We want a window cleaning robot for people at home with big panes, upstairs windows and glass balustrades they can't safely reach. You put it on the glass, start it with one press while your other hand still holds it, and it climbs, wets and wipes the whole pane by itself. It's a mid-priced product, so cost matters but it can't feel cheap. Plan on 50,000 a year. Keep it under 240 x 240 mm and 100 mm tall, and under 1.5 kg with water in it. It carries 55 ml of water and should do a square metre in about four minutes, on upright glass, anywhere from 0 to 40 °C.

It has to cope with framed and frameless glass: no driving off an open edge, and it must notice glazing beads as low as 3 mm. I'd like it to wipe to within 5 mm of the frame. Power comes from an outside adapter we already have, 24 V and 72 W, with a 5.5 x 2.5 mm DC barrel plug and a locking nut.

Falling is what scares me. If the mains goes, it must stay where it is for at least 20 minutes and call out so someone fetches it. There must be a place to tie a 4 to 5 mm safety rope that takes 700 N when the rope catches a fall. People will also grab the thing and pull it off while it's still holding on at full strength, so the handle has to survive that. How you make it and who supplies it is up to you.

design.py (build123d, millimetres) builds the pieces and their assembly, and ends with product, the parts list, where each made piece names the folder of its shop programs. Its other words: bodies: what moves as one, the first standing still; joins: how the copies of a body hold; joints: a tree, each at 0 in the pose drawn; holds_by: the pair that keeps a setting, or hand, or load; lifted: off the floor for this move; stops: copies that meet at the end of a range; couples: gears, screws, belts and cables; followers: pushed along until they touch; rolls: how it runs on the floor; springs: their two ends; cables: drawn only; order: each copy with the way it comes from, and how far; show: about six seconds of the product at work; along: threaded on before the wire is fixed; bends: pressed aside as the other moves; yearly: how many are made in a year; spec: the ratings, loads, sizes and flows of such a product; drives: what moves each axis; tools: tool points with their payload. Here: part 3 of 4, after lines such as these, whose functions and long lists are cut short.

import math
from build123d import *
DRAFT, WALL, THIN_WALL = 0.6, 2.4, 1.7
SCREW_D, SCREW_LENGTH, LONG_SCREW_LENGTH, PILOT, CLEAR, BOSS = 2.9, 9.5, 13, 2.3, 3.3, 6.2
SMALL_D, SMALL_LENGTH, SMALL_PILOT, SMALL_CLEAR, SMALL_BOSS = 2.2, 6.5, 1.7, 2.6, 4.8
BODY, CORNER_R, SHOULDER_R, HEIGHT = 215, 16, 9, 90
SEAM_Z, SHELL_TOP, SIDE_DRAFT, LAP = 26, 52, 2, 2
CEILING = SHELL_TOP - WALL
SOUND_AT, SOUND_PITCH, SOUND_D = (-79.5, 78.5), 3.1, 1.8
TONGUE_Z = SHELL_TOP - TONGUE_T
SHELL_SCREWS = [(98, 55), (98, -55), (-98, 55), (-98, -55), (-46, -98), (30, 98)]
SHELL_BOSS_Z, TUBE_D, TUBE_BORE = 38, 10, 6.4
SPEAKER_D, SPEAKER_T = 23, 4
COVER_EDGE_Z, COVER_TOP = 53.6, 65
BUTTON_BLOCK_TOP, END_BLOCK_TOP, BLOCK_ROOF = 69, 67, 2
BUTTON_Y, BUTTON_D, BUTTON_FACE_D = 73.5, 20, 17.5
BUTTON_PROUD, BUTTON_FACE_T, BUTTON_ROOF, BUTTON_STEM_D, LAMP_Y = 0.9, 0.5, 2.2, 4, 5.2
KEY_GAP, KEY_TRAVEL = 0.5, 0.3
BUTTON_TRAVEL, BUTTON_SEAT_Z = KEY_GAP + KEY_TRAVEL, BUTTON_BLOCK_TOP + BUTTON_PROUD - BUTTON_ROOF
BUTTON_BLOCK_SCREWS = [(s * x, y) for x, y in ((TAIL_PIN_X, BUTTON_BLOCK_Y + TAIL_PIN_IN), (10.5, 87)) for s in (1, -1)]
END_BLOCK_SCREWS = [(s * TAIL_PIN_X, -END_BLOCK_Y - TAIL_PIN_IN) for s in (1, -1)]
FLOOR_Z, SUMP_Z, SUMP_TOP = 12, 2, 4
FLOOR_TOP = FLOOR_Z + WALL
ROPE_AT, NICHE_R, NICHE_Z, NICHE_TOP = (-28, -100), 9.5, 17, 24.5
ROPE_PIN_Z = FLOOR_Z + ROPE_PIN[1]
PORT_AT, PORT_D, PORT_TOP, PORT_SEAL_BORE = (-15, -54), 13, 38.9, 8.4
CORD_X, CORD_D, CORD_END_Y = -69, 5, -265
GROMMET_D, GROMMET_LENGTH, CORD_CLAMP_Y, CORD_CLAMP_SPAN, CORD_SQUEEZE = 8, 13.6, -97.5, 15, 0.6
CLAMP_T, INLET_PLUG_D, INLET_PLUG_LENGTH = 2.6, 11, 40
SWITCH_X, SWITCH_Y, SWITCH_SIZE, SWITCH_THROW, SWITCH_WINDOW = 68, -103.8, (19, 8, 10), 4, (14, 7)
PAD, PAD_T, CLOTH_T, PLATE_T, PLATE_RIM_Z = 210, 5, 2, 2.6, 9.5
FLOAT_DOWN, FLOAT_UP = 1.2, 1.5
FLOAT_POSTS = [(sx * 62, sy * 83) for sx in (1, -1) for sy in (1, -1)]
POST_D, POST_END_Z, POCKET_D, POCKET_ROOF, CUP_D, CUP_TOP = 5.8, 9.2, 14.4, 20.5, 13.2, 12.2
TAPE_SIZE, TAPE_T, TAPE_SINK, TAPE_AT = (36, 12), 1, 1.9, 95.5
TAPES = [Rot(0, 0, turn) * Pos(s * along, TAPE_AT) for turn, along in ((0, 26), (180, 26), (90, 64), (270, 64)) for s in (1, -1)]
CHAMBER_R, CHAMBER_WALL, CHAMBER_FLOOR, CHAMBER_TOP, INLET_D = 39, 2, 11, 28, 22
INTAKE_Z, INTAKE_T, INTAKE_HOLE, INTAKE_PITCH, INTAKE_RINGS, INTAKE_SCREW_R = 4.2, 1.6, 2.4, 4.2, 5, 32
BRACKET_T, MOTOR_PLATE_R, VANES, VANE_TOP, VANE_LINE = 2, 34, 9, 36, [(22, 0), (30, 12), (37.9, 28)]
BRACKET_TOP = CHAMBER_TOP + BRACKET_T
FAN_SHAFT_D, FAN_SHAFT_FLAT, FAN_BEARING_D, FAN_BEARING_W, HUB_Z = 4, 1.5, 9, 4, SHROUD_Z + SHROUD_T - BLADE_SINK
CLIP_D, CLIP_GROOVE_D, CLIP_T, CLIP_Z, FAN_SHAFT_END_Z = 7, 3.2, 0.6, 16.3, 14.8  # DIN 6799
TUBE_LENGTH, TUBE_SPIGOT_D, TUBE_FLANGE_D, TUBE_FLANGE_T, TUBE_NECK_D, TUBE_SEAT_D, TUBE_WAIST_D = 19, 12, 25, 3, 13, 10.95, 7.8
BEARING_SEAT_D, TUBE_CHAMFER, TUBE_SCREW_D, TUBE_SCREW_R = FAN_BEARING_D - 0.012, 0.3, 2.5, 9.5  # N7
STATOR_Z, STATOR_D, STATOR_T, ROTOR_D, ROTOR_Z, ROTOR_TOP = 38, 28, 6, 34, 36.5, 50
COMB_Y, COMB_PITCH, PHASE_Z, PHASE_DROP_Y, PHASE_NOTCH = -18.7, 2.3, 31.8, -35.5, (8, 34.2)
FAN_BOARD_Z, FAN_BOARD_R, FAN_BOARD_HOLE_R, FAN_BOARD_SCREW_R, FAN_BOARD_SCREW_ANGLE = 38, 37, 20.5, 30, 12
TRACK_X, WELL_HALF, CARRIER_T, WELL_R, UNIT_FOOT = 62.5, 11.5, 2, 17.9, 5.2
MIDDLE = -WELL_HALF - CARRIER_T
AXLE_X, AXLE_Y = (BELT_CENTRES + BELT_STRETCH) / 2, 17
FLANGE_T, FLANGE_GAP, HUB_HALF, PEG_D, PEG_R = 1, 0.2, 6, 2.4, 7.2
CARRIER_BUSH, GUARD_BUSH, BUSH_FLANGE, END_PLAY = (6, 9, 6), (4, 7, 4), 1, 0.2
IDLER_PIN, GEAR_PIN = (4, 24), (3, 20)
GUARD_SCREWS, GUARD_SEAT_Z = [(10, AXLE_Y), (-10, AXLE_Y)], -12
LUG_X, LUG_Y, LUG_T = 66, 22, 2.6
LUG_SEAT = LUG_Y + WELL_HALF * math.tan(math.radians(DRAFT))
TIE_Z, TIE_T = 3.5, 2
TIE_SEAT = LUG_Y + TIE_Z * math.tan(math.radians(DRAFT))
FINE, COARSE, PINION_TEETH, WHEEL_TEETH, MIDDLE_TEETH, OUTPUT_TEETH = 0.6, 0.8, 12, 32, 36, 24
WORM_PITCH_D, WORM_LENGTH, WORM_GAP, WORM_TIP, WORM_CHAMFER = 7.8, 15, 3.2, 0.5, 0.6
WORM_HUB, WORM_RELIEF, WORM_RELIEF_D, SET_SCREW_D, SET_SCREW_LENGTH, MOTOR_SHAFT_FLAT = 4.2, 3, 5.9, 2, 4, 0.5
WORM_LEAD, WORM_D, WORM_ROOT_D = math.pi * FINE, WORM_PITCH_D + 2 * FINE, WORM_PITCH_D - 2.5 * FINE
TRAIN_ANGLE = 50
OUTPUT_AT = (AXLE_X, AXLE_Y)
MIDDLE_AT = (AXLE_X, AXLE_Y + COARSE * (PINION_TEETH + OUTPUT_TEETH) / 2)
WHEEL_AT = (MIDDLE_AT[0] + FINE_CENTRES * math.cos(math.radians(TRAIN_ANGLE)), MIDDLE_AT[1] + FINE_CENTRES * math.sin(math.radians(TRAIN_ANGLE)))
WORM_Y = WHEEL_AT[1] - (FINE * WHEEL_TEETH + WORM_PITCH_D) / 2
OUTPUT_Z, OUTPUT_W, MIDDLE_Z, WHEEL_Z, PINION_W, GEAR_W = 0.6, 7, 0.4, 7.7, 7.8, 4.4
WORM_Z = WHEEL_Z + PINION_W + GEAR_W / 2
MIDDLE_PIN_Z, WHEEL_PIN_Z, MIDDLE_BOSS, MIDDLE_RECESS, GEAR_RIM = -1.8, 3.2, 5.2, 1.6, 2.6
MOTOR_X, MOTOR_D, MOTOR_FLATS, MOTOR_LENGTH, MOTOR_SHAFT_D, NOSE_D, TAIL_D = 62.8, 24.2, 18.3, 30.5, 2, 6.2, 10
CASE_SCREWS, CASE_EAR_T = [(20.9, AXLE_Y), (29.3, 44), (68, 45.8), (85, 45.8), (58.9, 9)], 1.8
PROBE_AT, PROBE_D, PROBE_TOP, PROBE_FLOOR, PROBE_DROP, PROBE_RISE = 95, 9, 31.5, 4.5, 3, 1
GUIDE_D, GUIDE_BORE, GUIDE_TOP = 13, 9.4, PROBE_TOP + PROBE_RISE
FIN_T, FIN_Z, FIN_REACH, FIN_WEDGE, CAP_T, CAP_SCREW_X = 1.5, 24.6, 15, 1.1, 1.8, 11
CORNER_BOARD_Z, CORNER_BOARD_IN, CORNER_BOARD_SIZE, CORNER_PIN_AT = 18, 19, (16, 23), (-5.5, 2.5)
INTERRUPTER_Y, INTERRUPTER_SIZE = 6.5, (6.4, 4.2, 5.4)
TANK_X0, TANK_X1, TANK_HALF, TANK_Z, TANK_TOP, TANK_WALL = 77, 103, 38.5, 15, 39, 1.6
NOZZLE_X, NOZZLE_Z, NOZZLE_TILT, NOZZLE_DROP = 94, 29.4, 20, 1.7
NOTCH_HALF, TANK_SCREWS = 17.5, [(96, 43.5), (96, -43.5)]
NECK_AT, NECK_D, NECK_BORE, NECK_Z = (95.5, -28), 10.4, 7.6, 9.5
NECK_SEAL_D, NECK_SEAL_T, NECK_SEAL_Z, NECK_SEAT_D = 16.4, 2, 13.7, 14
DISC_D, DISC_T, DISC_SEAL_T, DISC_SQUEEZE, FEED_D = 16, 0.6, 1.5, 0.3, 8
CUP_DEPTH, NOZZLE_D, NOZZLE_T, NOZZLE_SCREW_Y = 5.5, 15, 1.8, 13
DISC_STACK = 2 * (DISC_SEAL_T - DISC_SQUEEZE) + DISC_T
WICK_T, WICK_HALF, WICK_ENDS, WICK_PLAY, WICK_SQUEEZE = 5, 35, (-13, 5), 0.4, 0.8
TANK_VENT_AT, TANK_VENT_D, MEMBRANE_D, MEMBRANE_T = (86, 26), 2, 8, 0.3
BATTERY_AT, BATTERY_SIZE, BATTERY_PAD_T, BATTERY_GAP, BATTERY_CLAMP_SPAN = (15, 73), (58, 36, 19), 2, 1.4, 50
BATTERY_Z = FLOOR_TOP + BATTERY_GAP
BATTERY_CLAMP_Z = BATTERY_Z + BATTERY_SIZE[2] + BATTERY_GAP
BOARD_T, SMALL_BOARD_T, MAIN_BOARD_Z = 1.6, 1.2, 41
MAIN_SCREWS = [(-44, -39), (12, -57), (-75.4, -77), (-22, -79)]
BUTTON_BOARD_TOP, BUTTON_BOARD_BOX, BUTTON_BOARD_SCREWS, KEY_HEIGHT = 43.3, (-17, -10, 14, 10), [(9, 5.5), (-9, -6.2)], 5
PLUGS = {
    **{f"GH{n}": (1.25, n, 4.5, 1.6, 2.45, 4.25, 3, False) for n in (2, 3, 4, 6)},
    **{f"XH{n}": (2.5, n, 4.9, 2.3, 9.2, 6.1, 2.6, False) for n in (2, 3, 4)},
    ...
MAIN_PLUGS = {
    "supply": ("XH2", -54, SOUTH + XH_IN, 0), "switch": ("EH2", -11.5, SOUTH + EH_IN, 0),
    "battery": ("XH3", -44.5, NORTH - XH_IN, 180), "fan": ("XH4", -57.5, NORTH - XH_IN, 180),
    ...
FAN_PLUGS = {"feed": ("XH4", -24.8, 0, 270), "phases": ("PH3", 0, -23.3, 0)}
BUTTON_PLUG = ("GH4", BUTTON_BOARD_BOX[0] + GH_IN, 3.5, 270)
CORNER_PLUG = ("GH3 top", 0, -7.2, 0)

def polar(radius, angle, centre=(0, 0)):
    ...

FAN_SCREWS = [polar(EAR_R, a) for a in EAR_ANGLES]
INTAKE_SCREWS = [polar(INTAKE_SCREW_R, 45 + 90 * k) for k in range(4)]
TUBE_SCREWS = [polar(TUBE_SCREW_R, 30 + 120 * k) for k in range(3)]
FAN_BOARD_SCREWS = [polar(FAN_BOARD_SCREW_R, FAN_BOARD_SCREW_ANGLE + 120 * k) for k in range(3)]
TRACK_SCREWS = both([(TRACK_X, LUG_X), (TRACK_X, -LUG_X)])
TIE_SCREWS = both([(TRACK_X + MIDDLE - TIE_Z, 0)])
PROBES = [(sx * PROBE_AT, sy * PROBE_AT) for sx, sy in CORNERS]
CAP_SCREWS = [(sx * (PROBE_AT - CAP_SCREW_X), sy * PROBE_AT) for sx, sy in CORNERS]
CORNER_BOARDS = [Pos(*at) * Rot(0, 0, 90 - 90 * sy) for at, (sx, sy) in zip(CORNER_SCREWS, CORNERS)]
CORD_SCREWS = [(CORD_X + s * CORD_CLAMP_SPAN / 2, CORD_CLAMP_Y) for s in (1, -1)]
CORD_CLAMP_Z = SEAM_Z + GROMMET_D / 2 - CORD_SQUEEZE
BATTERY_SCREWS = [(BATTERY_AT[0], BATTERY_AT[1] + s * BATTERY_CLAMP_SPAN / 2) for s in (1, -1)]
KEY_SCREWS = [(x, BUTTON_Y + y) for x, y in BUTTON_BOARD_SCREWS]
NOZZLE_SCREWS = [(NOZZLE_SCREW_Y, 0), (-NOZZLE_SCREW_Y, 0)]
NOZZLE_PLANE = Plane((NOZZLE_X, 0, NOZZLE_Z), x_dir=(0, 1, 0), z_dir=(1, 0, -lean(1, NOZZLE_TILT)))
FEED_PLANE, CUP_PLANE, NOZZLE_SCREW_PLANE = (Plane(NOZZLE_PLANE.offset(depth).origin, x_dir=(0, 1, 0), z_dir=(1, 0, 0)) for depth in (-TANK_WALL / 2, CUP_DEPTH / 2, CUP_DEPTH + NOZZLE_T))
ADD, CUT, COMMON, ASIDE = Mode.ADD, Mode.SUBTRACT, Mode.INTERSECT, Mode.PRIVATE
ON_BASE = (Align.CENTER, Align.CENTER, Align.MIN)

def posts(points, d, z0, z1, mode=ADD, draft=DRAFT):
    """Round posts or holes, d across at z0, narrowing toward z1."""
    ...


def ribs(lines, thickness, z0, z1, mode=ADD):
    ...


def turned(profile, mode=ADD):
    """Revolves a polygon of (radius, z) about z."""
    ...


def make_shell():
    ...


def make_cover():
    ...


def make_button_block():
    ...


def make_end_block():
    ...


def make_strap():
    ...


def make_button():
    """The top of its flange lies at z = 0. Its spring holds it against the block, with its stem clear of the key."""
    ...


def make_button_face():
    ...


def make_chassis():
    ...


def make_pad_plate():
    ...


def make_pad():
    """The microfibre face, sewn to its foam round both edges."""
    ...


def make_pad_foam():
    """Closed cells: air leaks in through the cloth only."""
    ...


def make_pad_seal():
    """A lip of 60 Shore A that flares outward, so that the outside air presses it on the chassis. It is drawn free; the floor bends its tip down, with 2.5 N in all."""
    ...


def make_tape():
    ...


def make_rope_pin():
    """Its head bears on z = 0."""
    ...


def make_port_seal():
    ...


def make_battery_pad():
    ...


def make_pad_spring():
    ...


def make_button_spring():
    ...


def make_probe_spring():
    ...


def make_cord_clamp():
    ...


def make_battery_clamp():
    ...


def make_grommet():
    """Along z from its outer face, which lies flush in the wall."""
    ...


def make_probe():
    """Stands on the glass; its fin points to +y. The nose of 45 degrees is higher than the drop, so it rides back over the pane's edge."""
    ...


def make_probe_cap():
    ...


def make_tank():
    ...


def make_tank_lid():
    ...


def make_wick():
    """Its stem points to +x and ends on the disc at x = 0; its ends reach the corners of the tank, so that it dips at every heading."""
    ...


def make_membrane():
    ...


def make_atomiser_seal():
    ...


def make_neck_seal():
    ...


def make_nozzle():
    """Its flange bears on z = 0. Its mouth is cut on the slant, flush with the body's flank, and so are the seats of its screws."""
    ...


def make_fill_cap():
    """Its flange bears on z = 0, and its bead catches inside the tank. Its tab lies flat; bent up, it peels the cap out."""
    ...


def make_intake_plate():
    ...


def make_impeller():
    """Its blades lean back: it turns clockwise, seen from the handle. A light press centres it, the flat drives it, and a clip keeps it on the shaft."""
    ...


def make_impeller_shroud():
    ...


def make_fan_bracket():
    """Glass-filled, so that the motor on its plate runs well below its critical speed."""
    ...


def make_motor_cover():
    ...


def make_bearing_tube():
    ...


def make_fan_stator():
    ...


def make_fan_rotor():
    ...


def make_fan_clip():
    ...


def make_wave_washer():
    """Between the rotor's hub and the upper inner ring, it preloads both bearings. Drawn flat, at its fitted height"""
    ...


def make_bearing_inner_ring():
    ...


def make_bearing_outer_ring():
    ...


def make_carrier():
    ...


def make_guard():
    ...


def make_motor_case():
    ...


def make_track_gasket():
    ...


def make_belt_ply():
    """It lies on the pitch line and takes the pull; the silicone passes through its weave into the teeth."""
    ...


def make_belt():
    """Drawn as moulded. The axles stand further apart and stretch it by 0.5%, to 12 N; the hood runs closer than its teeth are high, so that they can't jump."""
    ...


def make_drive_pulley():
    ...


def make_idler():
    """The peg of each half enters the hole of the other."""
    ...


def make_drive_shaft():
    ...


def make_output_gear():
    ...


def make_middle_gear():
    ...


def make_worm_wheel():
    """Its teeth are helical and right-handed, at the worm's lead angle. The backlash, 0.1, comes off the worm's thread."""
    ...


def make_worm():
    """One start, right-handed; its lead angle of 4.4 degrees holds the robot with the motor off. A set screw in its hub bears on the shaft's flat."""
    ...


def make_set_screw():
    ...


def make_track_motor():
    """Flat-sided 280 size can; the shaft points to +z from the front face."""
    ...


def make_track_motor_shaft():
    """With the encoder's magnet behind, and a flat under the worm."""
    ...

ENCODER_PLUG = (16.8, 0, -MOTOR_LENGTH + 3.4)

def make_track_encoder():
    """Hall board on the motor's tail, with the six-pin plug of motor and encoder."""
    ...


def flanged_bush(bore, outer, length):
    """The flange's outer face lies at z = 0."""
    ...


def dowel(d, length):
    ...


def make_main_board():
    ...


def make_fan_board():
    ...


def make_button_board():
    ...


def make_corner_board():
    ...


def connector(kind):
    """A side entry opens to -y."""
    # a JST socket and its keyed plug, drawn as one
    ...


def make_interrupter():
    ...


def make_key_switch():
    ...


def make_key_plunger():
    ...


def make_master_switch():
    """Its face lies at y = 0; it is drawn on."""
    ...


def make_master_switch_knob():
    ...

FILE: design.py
def make_speaker():
    """Its rim lies at z = 0."""
    r = SPEAKER_D / 2
    with BuildPart() as speaker:
        turned([(r, 0), (r, -2), (6.5, -2.6), (6.5, -SPEAKER_T), (0, -SPEAKER_T), (0, -0.8), (4, -1.4), (r - 1.5, -0.8), (r - 1.5, 0)])
    return speaker.part


def make_atomiser():
    with BuildPart() as disc:
        Cylinder(DISC_D / 2, DISC_T, align=ON_BASE)
        posts([(0, 0)], FEED_D, DISC_T, 0.15, CUT, 0)
        posts([(0, 0)] + [polar(1.2, 60 * k) for k in range(6)], 0.5, 0, DISC_T, CUT, 0)
    return disc.part


def make_inlet_plug():
    """Moulded on the cord, along z from its tail. It takes the adapter's 5.5 x 2.5 DC barrel and its locking nut."""
    r, end = INLET_PLUG_D / 2, INLET_PLUG_LENGTH
    with BuildPart() as plug:
        turned([(0, 0), (CORD_D / 2 + 0.6, 0), (r - 1.3, 10), (r, 11), (r, end - 7), (r - 0.5, end - 7), (r - 0.5, end), (2.8, end), (2.8, end - 10), (1.25, end - 10), (1.25, end - 1.5), (0, end - 1)])
    return plug.part


def make_battery():
    with BuildPart() as pack:
        Box(*BATTERY_SIZE, align=ON_BASE)
        fillet(pack.edges().filter_by(Axis.X), 2.5)
    return pack.part


def pan_screw(d, length, head_d, head_h, point, washer_d=0):
    with BuildPart() as screw:
        turned([(0, -length), (d / 10 if point > 1 else d / 2 - point, -length), (d / 2, point - length), (d / 2, 0), (head_d / 2, 0), (head_d / 2, 0.58 * head_h), (0.33 * head_d, head_h), (0, head_h)])
        if washer_d:
            posts([(0, 0)], washer_d, 0, 0.7, draft=0)
        for a in (0, 90):
            ribs([(polar(0.35 * d, a), polar(0.35 * d, a + 180))], d / 4, head_h, head_h / 2, CUT)
    return screw.part


# Places

SIDES = [Location(), Rot(0, 0, 180)]
UNITS = [side * Plane((TRACK_X + MIDDLE, 0, 0), x_dir=(0, -1, 0), z_dir=(-1, 0, 0)).location for side in SIDES]
MOTORS = [unit * Plane((MOTOR_X, WORM_Y, WORM_Z), x_dir=(0, 1, 0), z_dir=(-1, 0, 0)).location for unit in UNITS]
SPRAYS = [side * NOZZLE_PLANE.location for side in SIDES]
FLIP = Rot(180, 0, 0)
MAIN_TOP, FAN_TOP, KEY_AT = Pos(0, 0, MAIN_BOARD_Z + BOARD_T), Pos(0, 0, FAN_BOARD_Z + BOARD_T), Pos(0, BUTTON_Y, BUTTON_BOARD_TOP)
CORNER_TOPS = [place * Pos(0, 0, CORNER_BOARD_Z + SMALL_BOARD_T) for place in CORNER_BOARDS]


def meshing(turn, teeth, mate_teeth, toward):
    """The turn of a gear that meshes with one turned by so much."""
    return toward + 180 + 180 / mate_teeth - (turn - toward) * teeth / mate_teeth


MIDDLE_TURN = meshing(0, OUTPUT_TEETH, PINION_TEETH, 90)
WHEEL_TURN = meshing(MIDDLE_TURN, MIDDLE_TEETH, PINION_TEETH, TRAIN_ANGLE)
WORM_TURN = (WHEEL_TURN + 90) * WHEEL_TEETH - 360 * (MOTOR_X - WORM_GAP - WHEEL_AT[0]) / WORM_LEAD
SET_SCREWS = [motor * Rot(0, 0, WORM_TURN) * Pos(MOTOR_SHAFT_FLAT + SET_SCREW_LENGTH, 0, WORM_GAP + WORM_HUB / 2) * Rot(0, 90, 0) for motor in MOTORS]


def plug_place(top, plug):
    kind, x, y, turn = plug
    return kind, top * Pos(x, y) * Rot(0, 0, turn)


CONNECTORS = {
    **{name: plug_place(MAIN_TOP, plug) for name, plug in MAIN_PLUGS.items()},
    **{name: plug_place(FAN_TOP, plug) for name, plug in FAN_PLUGS.items()},
    "key": plug_place(KEY_AT, BUTTON_PLUG),
    **{f"sensor {k + 1}": plug_place(top, CORNER_PLUG) for k, top in enumerate(CORNER_TOPS)},
}


def connectors(kind):
    piece = connector(kind)
    return [place * piece for its_kind, place in CONNECTORS.values() if its_kind == kind]


def spread(piece, frames, points=((0, 0),), z=0, turn=Location()):
    return [frame * Pos(x, y, z) * turn * piece for frame in frames for x, y in points]


if __name__ == "__main__":
    HERE = [Location()]
    screw, small_screw = pan_screw(SCREW_D, SCREW_LENGTH, 5.5, 2.4, 2.3), pan_screw(SMALL_D, SMALL_LENGTH, 4.2, 1.8, 1.8)
    long_screw = pan_screw(SCREW_D, LONG_SCREW_LENGTH, 5.5, 2.4, 2.3)
    gear_pin, probe, probe_cap = dowel(*GEAR_PIN), make_probe(), make_probe_cap()
    drive_pulley, idler, membrane = make_drive_pulley(), make_idler(), make_membrane()
    assembly = Compound(children=[
        Location() * make_chassis(),  # Chassis-1
        Location() * make_shell(),  # Shell-1
        Location() * make_cover(),  # Cover-1
        Location() * make_strap(),  # Strap-1
        Location() * make_button_block(),  # Button block-1
        Rot(0, 0, 180) * make_end_block(),  # End block-1
        Pos(0, BUTTON_Y, BUTTON_BLOCK_TOP - BLOCK_ROOF) * make_button(),  # Button-1
        Pos(0, BUTTON_Y, BUTTON_BLOCK_TOP + BUTTON_PROUD - BUTTON_FACE_T) * make_button_face(),  # Button face-1
        Pos(0, BUTTON_Y, COVER_EDGE_Z) * make_button_spring(),  # Button spring-1
        KEY_AT * Pos(0, 0, -SMALL_BOARD_T) * make_button_board(),  # Button board-1
        KEY_AT * make_key_switch(),  # Key switch-1
        KEY_AT * make_key_plunger(),  # Key plunger-1
        Pos(*SOUND_AT, CEILING) * make_speaker(),  # Speaker-1
        *[*spread(long_screw, HERE, BUTTON_BLOCK_SCREWS, TONGUE_Z, FLIP), *spread(long_screw, HERE, END_BLOCK_SCREWS, CEILING, FLIP)],  # Handle screw
        *spread(small_screw, HERE, KEY_SCREWS, BUTTON_BOARD_TOP - SMALL_BOARD_T, FLIP),  # Button board screw
        Pos(*ROPE_AT, ROPE_PIN_Z) * make_rope_pin(),  # Rope pin-1
        *spread(screw, HERE, SHELL_SCREWS, SHELL_BOSS_Z - WALL, FLIP),  # Shell screw

        Pos(0, 0, INTAKE_Z) * make_intake_plate(),  # Intake plate-1
        *spread(small_screw, HERE, INTAKE_SCREWS, INTAKE_Z, FLIP),  # Intake screw
        Location() * make_impeller(),  # Impeller-1
        Location() * make_impeller_shroud(),  # Impeller shroud-1
        Pos(0, 0, CLIP_Z) * make_fan_clip(),  # Fan clip-1
        Location() * make_fan_bracket(),  # Fan bracket-1
        Pos(0, 0, CHAMBER_TOP) * make_bearing_tube(),  # Bearing tube-1
        *spread(pan_screw(TUBE_SCREW_D, 5, 5, 2.1, 0.3), HERE, TUBE_SCREWS, CHAMBER_TOP, FLIP),  # Tube screw with nylon patch
        *[Pos(0, 0, CHAMBER_TOP + z) * make_bearing_outer_ring() for z in (0, TUBE_LENGTH - FAN_BEARING_W)],  # Bearing outer ring
        *[Pos(0, 0, CHAMBER_TOP + z) * make_bearing_inner_ring() for z in (0, TUBE_LENGTH - FAN_BEARING_W)],  # Bearing inner ring
        Pos(0, 0, CHAMBER_TOP + TUBE_LENGTH) * make_wave_washer(),  # Wave washer-1
        Location() * make_fan_stator(),  # Fan stator-1
        Location() * make_fan_rotor(),  # Fan rotor-1
        Pos(0, 0, FAN_BOARD_Z) * make_fan_board(),  # Fan board-1
        *spread(small_screw, [FAN_TOP], FAN_BOARD_SCREWS),  # Fan board screw
        Location() * make_motor_cover(),  # Motor cover-1
        *spread(long_screw, HERE, FAN_SCREWS, BRACKET_TOP + BRACKET_T),  # Fan screw

        *spread(make_carrier(), UNITS),  # Carrier
        *spread(make_guard(), UNITS),  # Guard
        *spread(make_motor_case(), UNITS),  # Motor case
        *spread(make_belt(), UNITS, [(0, AXLE_Y)], MIDDLE),  # Belt

        *spread(make_belt_ply(), UNITS, [(0, AXLE_Y)], MIDDLE),  # Belt ply
        *[half for turn in (FLIP, Location()) for half in spread(drive_pulley, UNITS, [OUTPUT_AT], MIDDLE, turn)],  # Drive pulley
        *[half for turn in (FLIP, Location()) for half in spread(idler, UNITS, [(-AXLE_X, AXLE_Y)], MIDDLE, turn)],  # Idler
        *spread(dowel(*IDLER_PIN), UNITS, [(-AXLE_X, AXLE_Y)], MIDDLE - IDLER_PIN[1] / 2),  # Idler pin
        *spread(make_drive_shaft(), UNITS, [OUTPUT_AT]),  # Drive shaft
        *spread(flanged_bush(*CARRIER_BUSH), UNITS, [OUTPUT_AT], MIDDLE + HUB_HALF + END_PLAY),  # Carrier bush
        *spread(flanged_bush(*GUARD_BUSH), UNITS, [OUTPUT_AT], MIDDLE - HUB_HALF - END_PLAY, FLIP),  # Guard bush
        *spread(make_output_gear(), UNITS, [OUTPUT_AT], OUTPUT_Z),  # Output gear
        *spread(make_middle_gear(), UNITS, [MIDDLE_AT], MIDDLE_Z, Rot(0, 0, MIDDLE_TURN)),  # Middle gear
        *spread(make_worm_wheel(), UNITS, [WHEEL_AT], WHEEL_Z, Rot(0, 0, WHEEL_TURN)),  # Worm wheel
        *spread(gear_pin, UNITS, [MIDDLE_AT], MIDDLE_PIN_Z),  # Middle pin
        *spread(gear_pin, UNITS, [WHEEL_AT], WHEEL_PIN_Z),  # Wheel pin
        *spread(make_worm(), MOTORS, z=WORM_GAP, turn=Rot(0, 0, WORM_TURN)),  # Worm
        *spread(make_set_screw(), SET_SCREWS),  # Set screw with thread lock
        *spread(make_track_motor(), MOTORS),  # Track motor
        *spread(make_track_motor_shaft(), MOTORS, turn=Rot(0, 0, WORM_TURN)),  # Track motor shaft
        *spread(make_track_encoder(), MOTORS),  # Track encoder
        *spread(screw, UNITS, GUARD_SCREWS, GUARD_SEAT_Z - WALL, FLIP),  # Guard screw
        *spread(small_screw, UNITS, CASE_SCREWS, CASE_EAR_T),  # Case screw
        *spread(make_track_gasket(), SIDES, [(TRACK_X, 0)], SUMP_TOP),  # Track gasket
        *spread(screw, HERE, TRACK_SCREWS, 2 * LUG_Y + LUG_T - LUG_SEAT),  # Track screw
        *spread(small_screw, HERE, TIE_SCREWS, 2 * LUG_Y + TIE_T - TIE_SEAT),  # Tie screw

        *[Pos(x, y) * Rot(0, 0, 180 * (y > 0)) * probe for x, y in PROBES],  # Probe
        *spread(make_probe_spring(), HERE, PROBES, PROBE_FLOOR),  # Probe spring
        *[Pos(x, y, GUIDE_TOP) * Rot(0, 0, 180 * (x > 0)) * probe_cap for x, y in PROBES],  # Probe cap
        *spread(small_screw, HERE, CAP_SCREWS, GUIDE_TOP + CAP_T),  # Cap screw
        *spread(make_corner_board(), CORNER_BOARDS, z=CORNER_BOARD_Z),  # Corner board
        *spread(make_interrupter(), CORNER_TOPS, [(0, INTERRUPTER_Y)]),  # Photo interrupter
        *spread(small_screw, CORNER_TOPS),  # Corner board screw

        *spread(make_tank(), SIDES),  # Tank
        *spread(make_tank_lid(), SIDES),  # Tank lid
        *[*spread(membrane, SIDES, [TANK_VENT_AT], TANK_TOP + THIN_WALL), Pos(*PORT_AT, PORT_TOP) * membrane],  # Vent membrane
        *spread(make_wick(), SPRAYS, [(0, -WICK_T / 2)], DISC_SEAL_T - DISC_SQUEEZE, Plane.ZX.location),  # Wick
        *[spray * Pos(0, 0, z) * make_atomiser_seal() for spray in SPRAYS for z in (-DISC_SQUEEZE, DISC_STACK + DISC_SQUEEZE - DISC_SEAL_T)],  # Atomiser seal
        *spread(make_atomiser(), SPRAYS, z=DISC_SEAL_T - DISC_SQUEEZE),  # Atomiser
        *spread(make_nozzle(), SPRAYS, z=CUP_DEPTH),  # Nozzle
        *spread(small_screw, [side * NOZZLE_SCREW_PLANE.location for side in SIDES], NOZZLE_SCREWS),  # Nozzle screw
        *spread(make_neck_seal(), SIDES, [NECK_AT], NECK_SEAL_Z),  # Neck seal
        *spread(make_fill_cap(), SIDES, [NECK_AT], NECK_Z),  # Fill cap
        *spread(screw, SIDES, TANK_SCREWS, TANK_TOP + THIN_WALL),  # Tank screw

        Pos(0, 0, MAIN_BOARD_Z) * make_main_board(),  # Main board-1
        *spread(screw, [MAIN_TOP], MAIN_SCREWS),  # Main board screw
        Pos(*PORT_AT, MAIN_BOARD_Z - 3) * make_port_seal(),  # Port seal-1
        *connectors("GH2"),  # Connector GH2
        *connectors("GH3"),  # Connector GH3
        *connectors("GH4"),  # Connector GH4
        *connectors("GH6"),  # Connector GH6
        *connectors("XH2"),  # Connector XH2
        *connectors("XH3"),  # Connector XH3
        *connectors("XH4"),  # Connector XH4
        *connectors("GH3 top"),  # Connector GH3 top
        *connectors("PH3"),  # Connector PH3
        *connectors("EH2"),  # Connector EH2
        *connectors("SH2"),  # Connector SH2
        Pos(*BATTERY_AT, BATTERY_Z) * make_battery(),  # Battery-1
        *[Pos(*BATTERY_AT, z) * make_battery_pad() for z in (FLOOR_TOP, BATTERY_CLAMP_Z - BATTERY_PAD_T)],  # Battery pad
        Pos(*BATTERY_AT, BATTERY_CLAMP_Z) * Rot(0, 0, 90) * make_battery_clamp(),  # Battery clamp-1
        *spread(screw, HERE, BATTERY_SCREWS, BATTERY_CLAMP_Z + CLAMP_T),  # Battery screw
        Pos(SWITCH_X, SWITCH_Y, SEAM_Z) * make_master_switch(),  # Master switch-1
        Pos(SWITCH_X, SWITCH_Y, SEAM_Z) * make_master_switch_knob(),  # Master switch knob-1
        Pos(CORD_X, 0.2 - BODY / 2, SEAM_Z) * Rot(-90, 0, 0) * make_grommet(),  # Grommet-1
        Pos(CORD_X, CORD_CLAMP_Y, CORD_CLAMP_Z) * make_cord_clamp(),  # Cord clamp-1
        *spread(screw, HERE, CORD_SCREWS, CORD_CLAMP_Z + CLAMP_T),  # Cord screw
        Pos(CORD_X, CORD_END_Y, INLET_PLUG_D / 2) * Rot(90, 0, 0) * make_inlet_plug(),  # Inlet plug-1

        Location() * make_pad_plate(),  # Pad plate-1
        Location() * make_pad_seal(),  # Pad seal-1
        *spread(make_pad_spring(), HERE, FLOAT_POSTS, CUP_TOP),  # Pad spring
        *spread(pan_screw(SCREW_D, SCREW_LENGTH, 5.5, 2.6, 2.3, 9), HERE, FLOAT_POSTS, POST_END_Z, FLIP),  # Pad plate screw
        *spread(make_tape(), TAPES, z=PAD_T + TAPE_SINK - TAPE_T),  # Hook tape
        *spread(make_tape(), TAPES, z=PAD_T + TAPE_SINK - 2 * TAPE_T),  # Loop tape
        Pos(0, 0, CLOTH_T) * make_pad_foam(),  # Pad foam-1
        Location() * make_pad(),  # Pad-1
    ])


def lead(d, colours, *corners):
    """A bundle of cores, one a colour, along straight runs with a bend at each corner."""
    count, corners = len(colours.split()), [Vector(p) for p in corners]
    radius = (d / 2 + 0.01) / math.sin(math.pi / count) if count > 1 else 0
    ways = [(b - a).normalized() for a, b in zip(corners, corners[1:])]
    across = ways[0].cross(Vector(UP) if abs(ways[0].Z) < 0.9 else Vector(0, 1, 0)).normalized()
    through = [(corners[0], ways[0], across)]
    for corner, before, after in zip(corners[1:], ways, ways[1:]):
        angle = before.get_angle(after)
        setback = (3.1 * d + 4.5 * radius) * math.tan(math.radians(angle) / 2)
        through.append((corner - before * setback, before, across))
        across = across.rotate(Axis((0, 0, 0), before.cross(after)), angle) if angle > 0.1 else across
        through.append((corner + after * setback, after, across))
    through.append((corners[-1], ways[-1], across))
    through = [spot for spot, last in zip(through, [None, *through]) if not last or (spot[0] - last[0]).length > 0.3]
    rounded = lambda vector: [round(v, 3) for v in vector]
    return [{"d": d, "finish": f"{colour} rubber",
             "through": [["body", rounded(at + side.rotate(Axis((0, 0, 0), way), 360 * k / count) * radius), rounded(way)] for at, way, side in through]} for k, colour in enumerate(colours.split())]


def out_of(name, straight, aside=0):
    """The point where a lead leaves this plug, and one straight out from it."""
    kind, place = CONNECTORS[name]
    pitch, pins, margin, back, mouth, height, out, top_entry = PLUGS[kind]
    return [(place * (Pos(aside, (back - mouth) / 2, height + out + s) if top_entry else Pos(aside, -mouth - out - s, height / 2))).position for s in (0, straight)]


def into(name, straight):
    return out_of(name, straight)[::-1]


def into_motor(side, straight):
    return [(MOTORS[side] * Pos(ENCODER_PLUG) * Pos(0, 0, s)).position for s in (straight, 0)]


def onto_disc(side, above):
    return [(SPRAYS[side] * Pos(0, DISC_D / 2 + s, DISC_STACK / 2)).position for s in (above, 0)]


def phase_way(k):
    """Out over the fan board's edge, down, in between two vanes, through the comb, and up to the winding."""
    start, x = out_of("phases", 0, k * PLUGS["PH3"][0])[0], k * COMB_PITCH
    return [start, (start.X, PHASE_DROP_Y, start.Z), (start.X, PHASE_DROP_Y, PHASE_Z), (x, COMB_Y - 4, PHASE_Z), (x, COMB_Y + 3.4, PHASE_Z), (x, COMB_Y + 7.2, STATOR_Z - 2)]


def copies(name, *numbers):
    return [f"{name}-{n}" for n in numbers]


def some(name, count, lot=1):
    """The copies of the lot-th batch of count."""
    return copies(name, *range((lot - 1) * count + 1, lot * count + 1))


def plug_copy(name):
    kind = CONNECTORS[name][0]
    return f"Connector {kind}-{[n for n, (k, place) in CONNECTORS.items() if k == kind].index(name) + 1}"


def put(names, way=None, travel=30):
    step = {"put": [names] if isinstance(names, str) else names}
    return {**step, "from": list(way), "travel": travel} if way else step


def group(name, *steps):
    return {"group": name, "steps": list(steps)}


def made(folder, material, finish, **more):
    return {"folder": folder, "material": material, "finish": finish, **more}


def bought(name, material, finish, grams, **more):
    return {"bought": name, "material": material, "finish": finish, "grams": grams, **more}


def hinge(name, place, axis):
    return {"name": name, "type": "hinge", "on": "body", "moves": name, "at": list(place.position), "axis": list(axis)}


UP, DOWN = (0, 0, 1), (0, 0, -1)
TRACKS = [(1, "right", 1), (2, "left", -1)]
WHITE, GREY, BLACK = "#f6f6f6 plastic", "#b9bcc0 plastic", "#26272a plastic"
SCREW, LONG_SCREW, SMALL_SCREW = ({"bought": f"TAPPING {size}"} for size in ("2.9x9.5", "2.9x13", "2.2x6.5"))
FAN_MOTOR = "frameless brushless outer-rotor motor 2806 KV1300, 12 poles, 24 V 40 W 22000 rpm, sensorless, with 4 mm D shaft and clip groove"
TRACK_MOTOR = "brushed DC motor FK-280 24 V 5 W 8100 rpm with D shaft, Hall encoder and suppression capacitors"
TAPE = "low-profile hook-and-loop tape 12 mm, 2 mm thick when closed, self-adhesive hooks and sew-on loops"
GREASE = "plastic-safe PAO grease with PTFE, NLGI 2, 1 g on the worm, all teeth and the pins"
KEY_SWITCH, MASTER_SWITCH = "tactile switch 6x6x5 2.5 N with return dome", "slide switch 30 V 4 A with detent"


def track_joints(n, side, sign):
    unit, across = UNITS[n - 1], (-1, 0, 0)
    return [hinge(f"{side} track", unit * Pos(AXLE_X, AXLE_Y, MIDDLE), across), hinge(f"{side} idler", unit * Pos(-AXLE_X, AXLE_Y, MIDDLE), across),
            hinge(f"{side} middle gear", unit * Pos(*MIDDLE_AT, PINION_W), across), hinge(f"{side} worm wheel", unit * Pos(*WHEEL_AT, WORM_Z), across),
            hinge(f"{side} motor", MOTORS[n - 1], (0, sign, 0))]


def track_couples(n, side, sign):
    return [*[{"follows": f"{side} idler", "drive": f"{side} track", "between": [f"Idler-{half}", f"Drive pulley-{half}"], "belt": f"Belt-{n}"} for half in (n, n + 2)],
            {"follows": f"{side} middle gear", "drive": f"{side} track", "ratio": -OUTPUT_TEETH / PINION_TEETH, "between": [f"Middle gear-{n}", f"Output gear-{n}"]},
            {"follows": f"{side} worm wheel", "drive": f"{side} middle gear", "ratio": -MIDDLE_TEETH / PINION_TEETH, "between": [f"Worm wheel-{n}", f"Middle gear-{n}"]},
            {"follows": f"{side} motor", "drive": f"{side} worm wheel", "ratio": sign * WHEEL_TEETH, "between": [f"Worm-{n}", f"Worm wheel-{n}"]}]


def track_steps(n, side, sign):
    outboard, inboard = (sign, 0, 0), (-sign, 0, 0)
    return [group(f"{side} guard", put(f"Guard-{n}"), put(f"Guard bush-{n}", inboard)),
            group(f"{side} belt", put(f"Belt ply-{n}"), put(f"Belt-{n}", outboard)),
            group(f"{side} motor", put([f"Track motor-{n}", f"Track motor shaft-{n}", f"Track encoder-{n}"]), put(f"Worm-{n}", (0, sign, 0)),
                  put(f"Set screw with thread lock-{n}", Plane(SET_SCREWS[n - 1]).z_dir, 10)),
            group(f"{side} track", put(f"Carrier-{n}"), put([f"Carrier bush-{n}", f"Idler pin-{n}"], outboard, 40), put([f"Middle pin-{n}", f"Wheel pin-{n}"], inboard),
                  *[put(name, outboard, 40) for name in (f"Drive shaft-{n}", f"Drive pulley-{n}", f"Idler-{n}", f"@{side} belt", f"Drive pulley-{n + 2}", f"Idler-{n + 2}")],
                  put(f"@{side} guard", outboard), put(some("Guard screw", 2, n), outboard),
                  *[{**put(f"{name}-{n}", inboard), "grease": GREASE} for name in ("Output gear", "Middle gear", "Worm wheel")], {**put(f"@{side} motor", inboard, 40), "grease": GREASE},
                  put(f"Motor case-{n}", inboard, 40), put(some("Case screw", len(CASE_SCREWS), n), inboard, 40))]


def tank_steps(n, side, sign):
    out = Plane(SPRAYS[n - 1]).z_dir
    return group(f"{side} tank", put(f"Tank-{n}"), {"put": [f"Wick-{n}"], "path": [list(out * -3.2), [0, 0, 25]]}, put(f"Tank lid-{n}", UP), put(f"Vent membrane-{n}", UP),
                 *[put(name, out, 15) for name in (f"Atomiser seal-{2 * n - 1}", f"Atomiser-{n}", f"Atomiser seal-{2 * n}", f"Nozzle-{n}")], put(some("Nozzle screw", 2, n), (sign, 0, 0), 15))


product = {
    "name": "Tracked window cleaning robot with twin ultrasonic spray",
    "yearly": 50000,
    "pieces": {
        "Chassis": made("chassis", "ABS", WHITE),
        "Shell": made("shell", "ABS", WHITE),
        "Cover": made("cover", "ABS", "#36383b plastic"),
        "Strap": made("strap", "TPU", "#a52c30 plastic"),
        "Button block": made("button_block", "ABS", WHITE),
        "End block": made("end_block", "ABS", WHITE),
        "Button": made("button", "PC", "#6f7174 plastic"),
        "Button face": made("button_face", "aluminium 5052-H32", "aluminium"),
        "Button spring": made("button_spring", "stainless steel 304", "stainless steel"),
        "Intake plate": made("intake_plate", "ABS", WHITE),
        "Impeller": made("impeller", "PA6-GF30", BLACK),
        "Impeller shroud": made("impeller_shroud", "PA6-GF30", BLACK),
        "Fan bracket": made("fan_bracket", "PBT-GF30", GREY),
        "Motor cover": made("motor_cover", "PC-ABS", BLACK),
        "Bearing tube": made("bearing_tube", "aluminium 6061-T6", "aluminium",
                             threads=[{"male": False, "d": TUBE_SCREW_D, "pitch": 0.45, "from": [x, y, BRACKET_T], "to": [x, y, BRACKET_T + TUBE_FLANGE_T]} for x, y in TUBE_SCREWS]),
        "Carrier": made("carrier", "ABS", GREY),
        "Guard": made("guard", "ABS", GREY),
        "Motor case": made("motor_case", "ABS", GREY),
        "Belt": made("belt", "silicone", "#303134 rubber"),
        "Drive pulley": made("drive_pulley", "acetal (POM)", "#ecebe4 plastic"),
        "Idler": made("idler", "acetal (POM)", "#ecebe4 plastic"),
        "Drive shaft": made("drive_shaft", "stainless steel 303", "stainless steel"),
        "Output gear": made("output_gear", "acetal (POM)", "#ecebe4 plastic"),
        "Middle gear": made("middle_gear", "PA6", "#dcd3b4 plastic"),
        "Worm wheel": made("worm_wheel", "acetal (POM)", "#ecebe4 plastic"),
        "Worm": made("worm", "brass C360", "brass", threads=[{"male": False, "d": SET_SCREW_D, "pitch": 0.4, "from": [WORM_D / 2, 0, WORM_HUB / 2], "to": [MOTOR_SHAFT_D / 2, 0, WORM_HUB / 2]}]),
        "Track gasket": made("track_gasket", "foam", "black foam"),
        "Probe": made("probe", "acetal (POM)", BLACK),
        "Probe cap": made("probe_cap", "acetal (POM)", "#ecebe4 plastic"),
        "Probe spring": made("probe_spring", "stainless steel 304", "stainless steel"),
        "Tank": made("tank", "ABS", "#cfe0ea plastic"),
        "Tank lid": made("tank_lid", "ABS", "#cfe0ea plastic"),
        "Wick": made("wick", "felt", "white felt"),
        "Atomiser seal": made("atomiser_seal", "silicone", "#e6e6e6 rubber"),
        "Nozzle": made("nozzle", "ABS", GREY),
        "Neck seal": made("neck_seal", "foam", "black foam"),
        "Fill cap": made("fill_cap", "silicone", "#8d9196 rubber"),
        "Port seal": made("port_seal", "foam", "black foam"),
        "Battery pad": made("battery_pad", "foam", "black foam"),
        "Battery clamp": made("battery_clamp", "ABS", GREY),
        "Grommet": made("grommet", "TPE", "black rubber"),
        "Cord clamp": made("cord_clamp", "ABS", GREY),
        "Pad plate": made("pad_plate", "ABS", "#d8dadc plastic"),
        "Pad seal": made("pad_seal", "silicone", "#8d9196 rubber"),
        "Pad spring": made("pad_spring", "stainless steel 304", "stainless steel"),
        "Pad": made("pad", "fabric", "#8f9194 fabric"),  # microfibre; the overlocked hem isn't drawn
        "Pad foam": made("pad_foam", "foam", "#8f9194 foam"),
        "Main board": made("main_board", "FR4", "green plastic"),
        "Fan board": made("fan_board", "FR4", "green plastic"),
        "Button board": made("button_board", "FR4", "green plastic"),
        "Corner board": made("corner_board", "FR4", "green plastic"),
        "Fan stator": bought(FAN_MOTOR, "steel", "copper", 25),
        "Fan rotor": bought(FAN_MOTOR, "steel", "zinc steel", 27),
        "Bearing outer ring": {"bought": "BEARING 684"},
        "Bearing inner ring": {"bought": "BEARING 684"},
        "Track motor": bought(TRACK_MOTOR, "steel", "zinc steel", 45),
        "Track motor shaft": bought(TRACK_MOTOR, "steel", "steel", 2.4),
        "Track encoder": bought(TRACK_MOTOR, "FR4", "green plastic", 2),
        "Wave washer": bought("wave spring washer 4.1x5.8 for 684 bearings, 1.1 free, 5 N at 0.6", "spring steel", "blackened steel", 0.02),
        "Belt ply": bought("endless woven polyester tension ply 250 x 15 x 0.6, 25 N at 1% stretch", "fabric", "#d9d6cc fabric", 1.5),
        "Rope pin": bought("clevis pin ISO 2341 A 5x16", "stainless steel 304", "stainless steel", 3.2),
        "Carrier bush": bought("sintered bronze flanged bush 6x9x6 with plastic-safe oil", "sintered bronze", "bronze", 2),
        "Guard bush": bought("sintered bronze flanged bush 4x7x4 with plastic-safe oil", "sintered bronze", "bronze", 1),
        "Idler pin": {"bought": "ISO2338 4x24", "material": "stainless steel 304"},
        "Middle pin": {"bought": "ISO2338 3x20"},
        "Wheel pin": {"bought": "ISO2338 3x20"},
        "Atomiser": bought("ultrasonic piezo mesh atomiser disc 16 mm 110 kHz 1.5 W, 15 micron holes", "stainless steel 316", "stainless steel", 0.8),
        "Vent membrane": bought("self-adhesive water-repellent vent membrane 8 mm on nylon fleece", "fabric", "#f4f4f4 fabric", 0.01),
        "Inlet plug": bought("DC barrel socket 5.5x2.5, 24 V 5 A, threaded for a locking nut and moulded on its cord", "PVC", "black rubber", 7),
        "Battery": bought("lithium polymer battery pack 4S 14.8 V 0.8 Ah with protection, balancer and thermistor", "PVC", "#2a62b8 plastic", 93),
        "Speaker": bought("speaker 23 mm 8 ohm 0.5 W with adhesive rim", "steel", BLACK, 3),
        "Photo interrupter": bought("slotted photo interrupter RPI-352, 3 mm gap", "PC", BLACK, 0.2),
        "Key switch": bought(KEY_SWITCH, "PA6", "zinc steel", 0.2),
        "Key plunger": bought(KEY_SWITCH, "PA6", BLACK, 0.05),
        "Master switch": bought(MASTER_SWITCH, "PA6", BLACK, 3),
        "Master switch knob": bought(MASTER_SWITCH, "PA6", "#c0281e plastic", 0.2),
        "Hook tape": bought(TAPE, "fabric", "#4a4b4e fabric", 0.2),
        "Loop tape": bought(TAPE, "fabric", "#4a4b4e fabric", 0.2),
        **{f"Connector {kind}": bought(f"JST {kind[:2]} socket with keyed plug, {sizes[1]} pins, {'top' if sizes[-1] else 'side'} entry", "PA6", "#efe9d8 plastic", round(0.15 * sizes[0] * sizes[1], 1))
           for kind, sizes in PLUGS.items()},
        **{f"{name} screw": SCREW for name in ("Shell", "Guard", "Track", "Tank", "Main board", "Battery", "Cord")},
        **{f"{name} screw": LONG_SCREW for name in ("Handle", "Fan")},
        **{f"{name} screw": SMALL_SCREW for name in ("Button board", "Fan board", "Case", "Tie", "Cap", "Corner board")},
        **{f"{name} screw": {**SMALL_SCREW, "material": "stainless steel 304"} for name in ("Intake", "Nozzle")},
        "Tube screw with nylon patch": {"bought": "ISO7045 M2.5x5"},
        "Set screw with thread lock": {"bought": "ISO4026 M2x4"},
        "Fan clip": {"bought": "DIN6799 3.2", "material": "stainless spring steel 301"},
        "Pad plate screw": bought("washer-head thread-forming screw 2.9x9.5, head 9", "stainless steel 304", "stainless steel", 1,
                                  threads=[{"male": True, "d": SCREW_D, "pitch": -1.3, "from": [0, 0, 0], "to": [0, 0, -SCREW_LENGTH]}]),
    },
    "bodies": {
        "body": [],
        "fan": ["Fan rotor-1", "Impeller-1", "Impeller shroud-1", "Fan clip-1", "Wave washer-1", *some("Bearing inner ring", 2)],
        **{f"{side} {name}": pieces for n, side, sign in TRACKS for name, pieces in (
            ("track", [*copies("Drive pulley", n, n + 2), f"Drive shaft-{n}", f"Output gear-{n}"]), ("idler", copies("Idler", n, n + 2)), ("middle gear", [f"Middle gear-{n}"]), ("worm wheel", [f"Worm wheel-{n}"]),
            ("motor", [f"Track motor shaft-{n}", f"Worm-{n}", f"Set screw with thread lock-{n}"]))},
        **{f"probe {n}": [f"Probe-{n}"] for n in range(1, 5)},
        "pad plate": ["Pad plate-1", "Pad seal-1", "Pad-1", "Pad foam-1", *some("Hook tape", len(TAPES)), *some("Loop tape", len(TAPES))],
        "button": ["Button-1", "Button face-1"],
        "key": ["Key plunger-1"],
        "switch knob": ["Master switch knob-1"],
    },
    "joins": [
        ["Cover-1", "Shell-1", "snap"], ["Button face-1", "Button-1", "glue"], ["Speaker-1", "Shell-1", "glue"], ["Key switch-1", "Button board-1", "solder"],
        # The welds are ultrasonic; their ridges have melted and aren't drawn
        ["Impeller shroud-1", "Impeller-1", "weld"], ["Impeller-1", "Fan rotor-1", "press"], ["Fan stator-1", "Bearing tube-1", "glue"],
        *[[ring_copy, "Bearing tube-1", "press"] for ring_copy in some("Bearing outer ring", 2)],
        # The inner rings are a light push fit, shut in between the wave washer and the impeller, and drawn size on size
        *[[ring_copy, "Fan rotor-1", "press"] for ring_copy in some("Bearing inner ring", 2)],
        # Bushes and pins can't walk out: the pulley's hub stands between the flanges, and the pins end in blind holes.
        *[[f"{a}-{n}", f"{b}-{n}", how] for n in (1, 2) for a, b, how in (
            ("Carrier bush", "Carrier", "press"), ("Guard bush", "Guard", "press"), ("Idler pin", "Carrier", "press"), ("Middle pin", "Carrier", "press"), ("Wheel pin", "Carrier", "press"),
            ("Belt", "Belt ply", "overmould"), ("Tank lid", "Tank", "weld"), ("Vent membrane", "Tank lid", "glue"), ("Fill cap", "Tank", "press"))],
        *[[gasket, "Chassis-1", "glue"] for gasket in (*some("Track gasket", 2), *some("Neck seal", 2), "Vent membrane-3", "Battery pad-1")], ["Battery pad-2", "Battery clamp-1", "glue"], ["Port seal-1", "Main board-1", "glue"],
        *[[plug_copy(name), "Main board-1", "solder"] for name in MAIN_PLUGS], *[[plug_copy(name), "Fan board-1", "solder"] for name in FAN_PLUGS], [plug_copy("key"), "Button board-1", "solder"],
        *[[part, f"Corner board-{n}", "solder"] for n in range(1, 5) for part in (f"Photo interrupter-{n}", plug_copy(f"sensor {n}"))],
        *[[tape, "Pad plate-1", "glue"] for tape in some("Hook tape", len(TAPES))],
        *[[cloth, "Pad foam-1", "sew"] for cloth in ("Pad-1", *some("Loop tape", len(TAPES)))], ["Pad seal-1", "Pad plate-1", "press"],
    ],
    "joints": [
        *[joint for track in TRACKS for joint in track_joints(*track)],
        hinge("fan", Pos(0, 0, STATOR_Z), DOWN),
        # A probe drops where it passes the edge of the pane
        *[{"name": f"probe {n}", "type": "slide", "on": "body", "moves": f"probe {n}", "at": [x, y, FIN_Z], "axis": list(UP), "range": [-PROBE_DROP, PROBE_RISE], "lifted": True} for n, (x, y) in enumerate(PROBES, 1)],
        {"name": "pad float", "type": "slide", "on": "body", "moves": "pad plate", "at": [*FLOAT_POSTS[0], CUP_TOP], "axis": list(UP), "range": [-FLOAT_DOWN, FLOAT_UP], "lifted": True},
        {"name": "button", "type": "slide", "on": "body", "moves": "button", "at": [0, BUTTON_Y, BUTTON_BLOCK_TOP], "axis": list(DOWN), "range": [0, BUTTON_TRAVEL]},
        {"name": "key", "type": "slide", "on": "body", "moves": "key", "at": [0, BUTTON_Y, BUTTON_BOARD_TOP + KEY_HEIGHT], "axis": list(DOWN), "range": [0, KEY_TRAVEL]},
        {"name": "master switch", "type": "slide", "on": "body", "moves": "switch knob", "at": [SWITCH_X, SWITCH_Y, SEAM_Z], "axis": [-1, 0, 0], "range": [0, SWITCH_THROW],
         "holds_by": ["Master switch-1", "Master switch knob-1"]},
    ],
    "stops": [
        *[stop for n in range(1, 5) for stop in ({"joint": f"probe {n}", "at": -PROBE_DROP, "between": [f"Probe-{n}", "Chassis-1"]}, {"joint": f"probe {n}", "at": PROBE_RISE, "between": [f"Probe-{n}", f"Probe cap-{n}"]})],
        {"joint": "pad float", "at": -FLOAT_DOWN, "between": ["Pad plate-1", "Pad plate screw-1"]}, {"joint": "pad float", "at": FLOAT_UP, "between": ["Pad plate-1", "Chassis-1"]},
        {"joint": "button", "at": 0, "between": ["Button-1", "Button block-1"]}, {"joint": "button", "at": BUTTON_TRAVEL, "between": ["Button-1", "Key plunger-1"]},
        {"joint": "key", "at": KEY_TRAVEL, "between": ["Key plunger-1", "Key switch-1"]},
        *[{"joint": "master switch", "at": at, "between": ["Master switch knob-1", "Master switch-1"]} for at in (0, SWITCH_THROW)],
    ],
    "couples": [couple for track in TRACKS for couple in track_couples(*track)],
    "followers": [{"joint": "key", "between": ["Key plunger-1", "Button-1"], "toward": -1}],
    "springs": [
        {"copy": "Button spring-1", "from": ["body", [0, BUTTON_Y, COVER_EDGE_Z]], "to": ["button", [0, BUTTON_Y, BUTTON_SEAT_Z]]},
        *[{"copy": f"Probe spring-{n}", "from": ["body", [x, y, GUIDE_TOP]], "to": [f"probe {n}", [x, y, PROBE_FLOOR]]} for n, (x, y) in enumerate(PROBES, 1)],
        *[{"copy": f"Pad spring-{n}", "from": ["body", [x, y, POCKET_ROOF]], "to": ["pad plate", [x, y, CUP_TOP]]} for n, (x, y) in enumerate(FLOAT_POSTS, 1)],
    ],
    "bends": [["Pad seal-1", "Chassis-1"]],
    "rolls": {"along": [0, 1, 0], "wheels": [[f"{side} {joint}", *copies(piece, n, n + 2)] for n, side, sign in TRACKS for joint, piece in (("track", "Drive pulley"), ("idler", "Idler"))]},
    # A track motor gives 6 mN m lasting; through 192:1, greased, at 30 to 37% that is over 0.3 N m. Its bridge limits the current to 0.45 A, or 0.7 N m.
    # The fan makes 2,800 to 4,000 Pa between 18,500 and 22,000 rpm. 2,800 Pa within the seal give 86 N: 16 bear on the pad (springs, lip and the suction under the cloth),
    # 2 on the probes and 68 on the tracks. Climbing takes 23 N, or 0.2 N m a track and a friction of 0.34; a turn, at 20 to 30 degrees a second, takes 0.3 to 0.4 N m.
    # On the battery the robot stands and calls, and the fan holds it with 1,650 Pa at 14,300 rpm, 12 W and 12 V: 44 minutes from a new pack before losses, 32 at best from an aged one.
    "drives": [
        *[{"joint": f"{side} track", "by": [f"Track motor-{n}", f"Track motor shaft-{n}"], "rated": 0.3, "peak": 0.7, "speed": 42 * 6} for n, side, sign in TRACKS],
        {"joint": "fan", "by": ["Fan stator-1", "Fan rotor-1"], "rated": 0.014, "peak": 0.022, "speed": 22000 * 6},
    ],
    # The water in the two tanks is the only payload.
    "tools": [{"on": f"Tank-{n}", "at": [sign * (TANK_X0 + NOZZLE_X) / 2, 0, TANK_Z + TANK_WALL], "payload_kg": 0.0275} for n, side, sign in TRACKS],
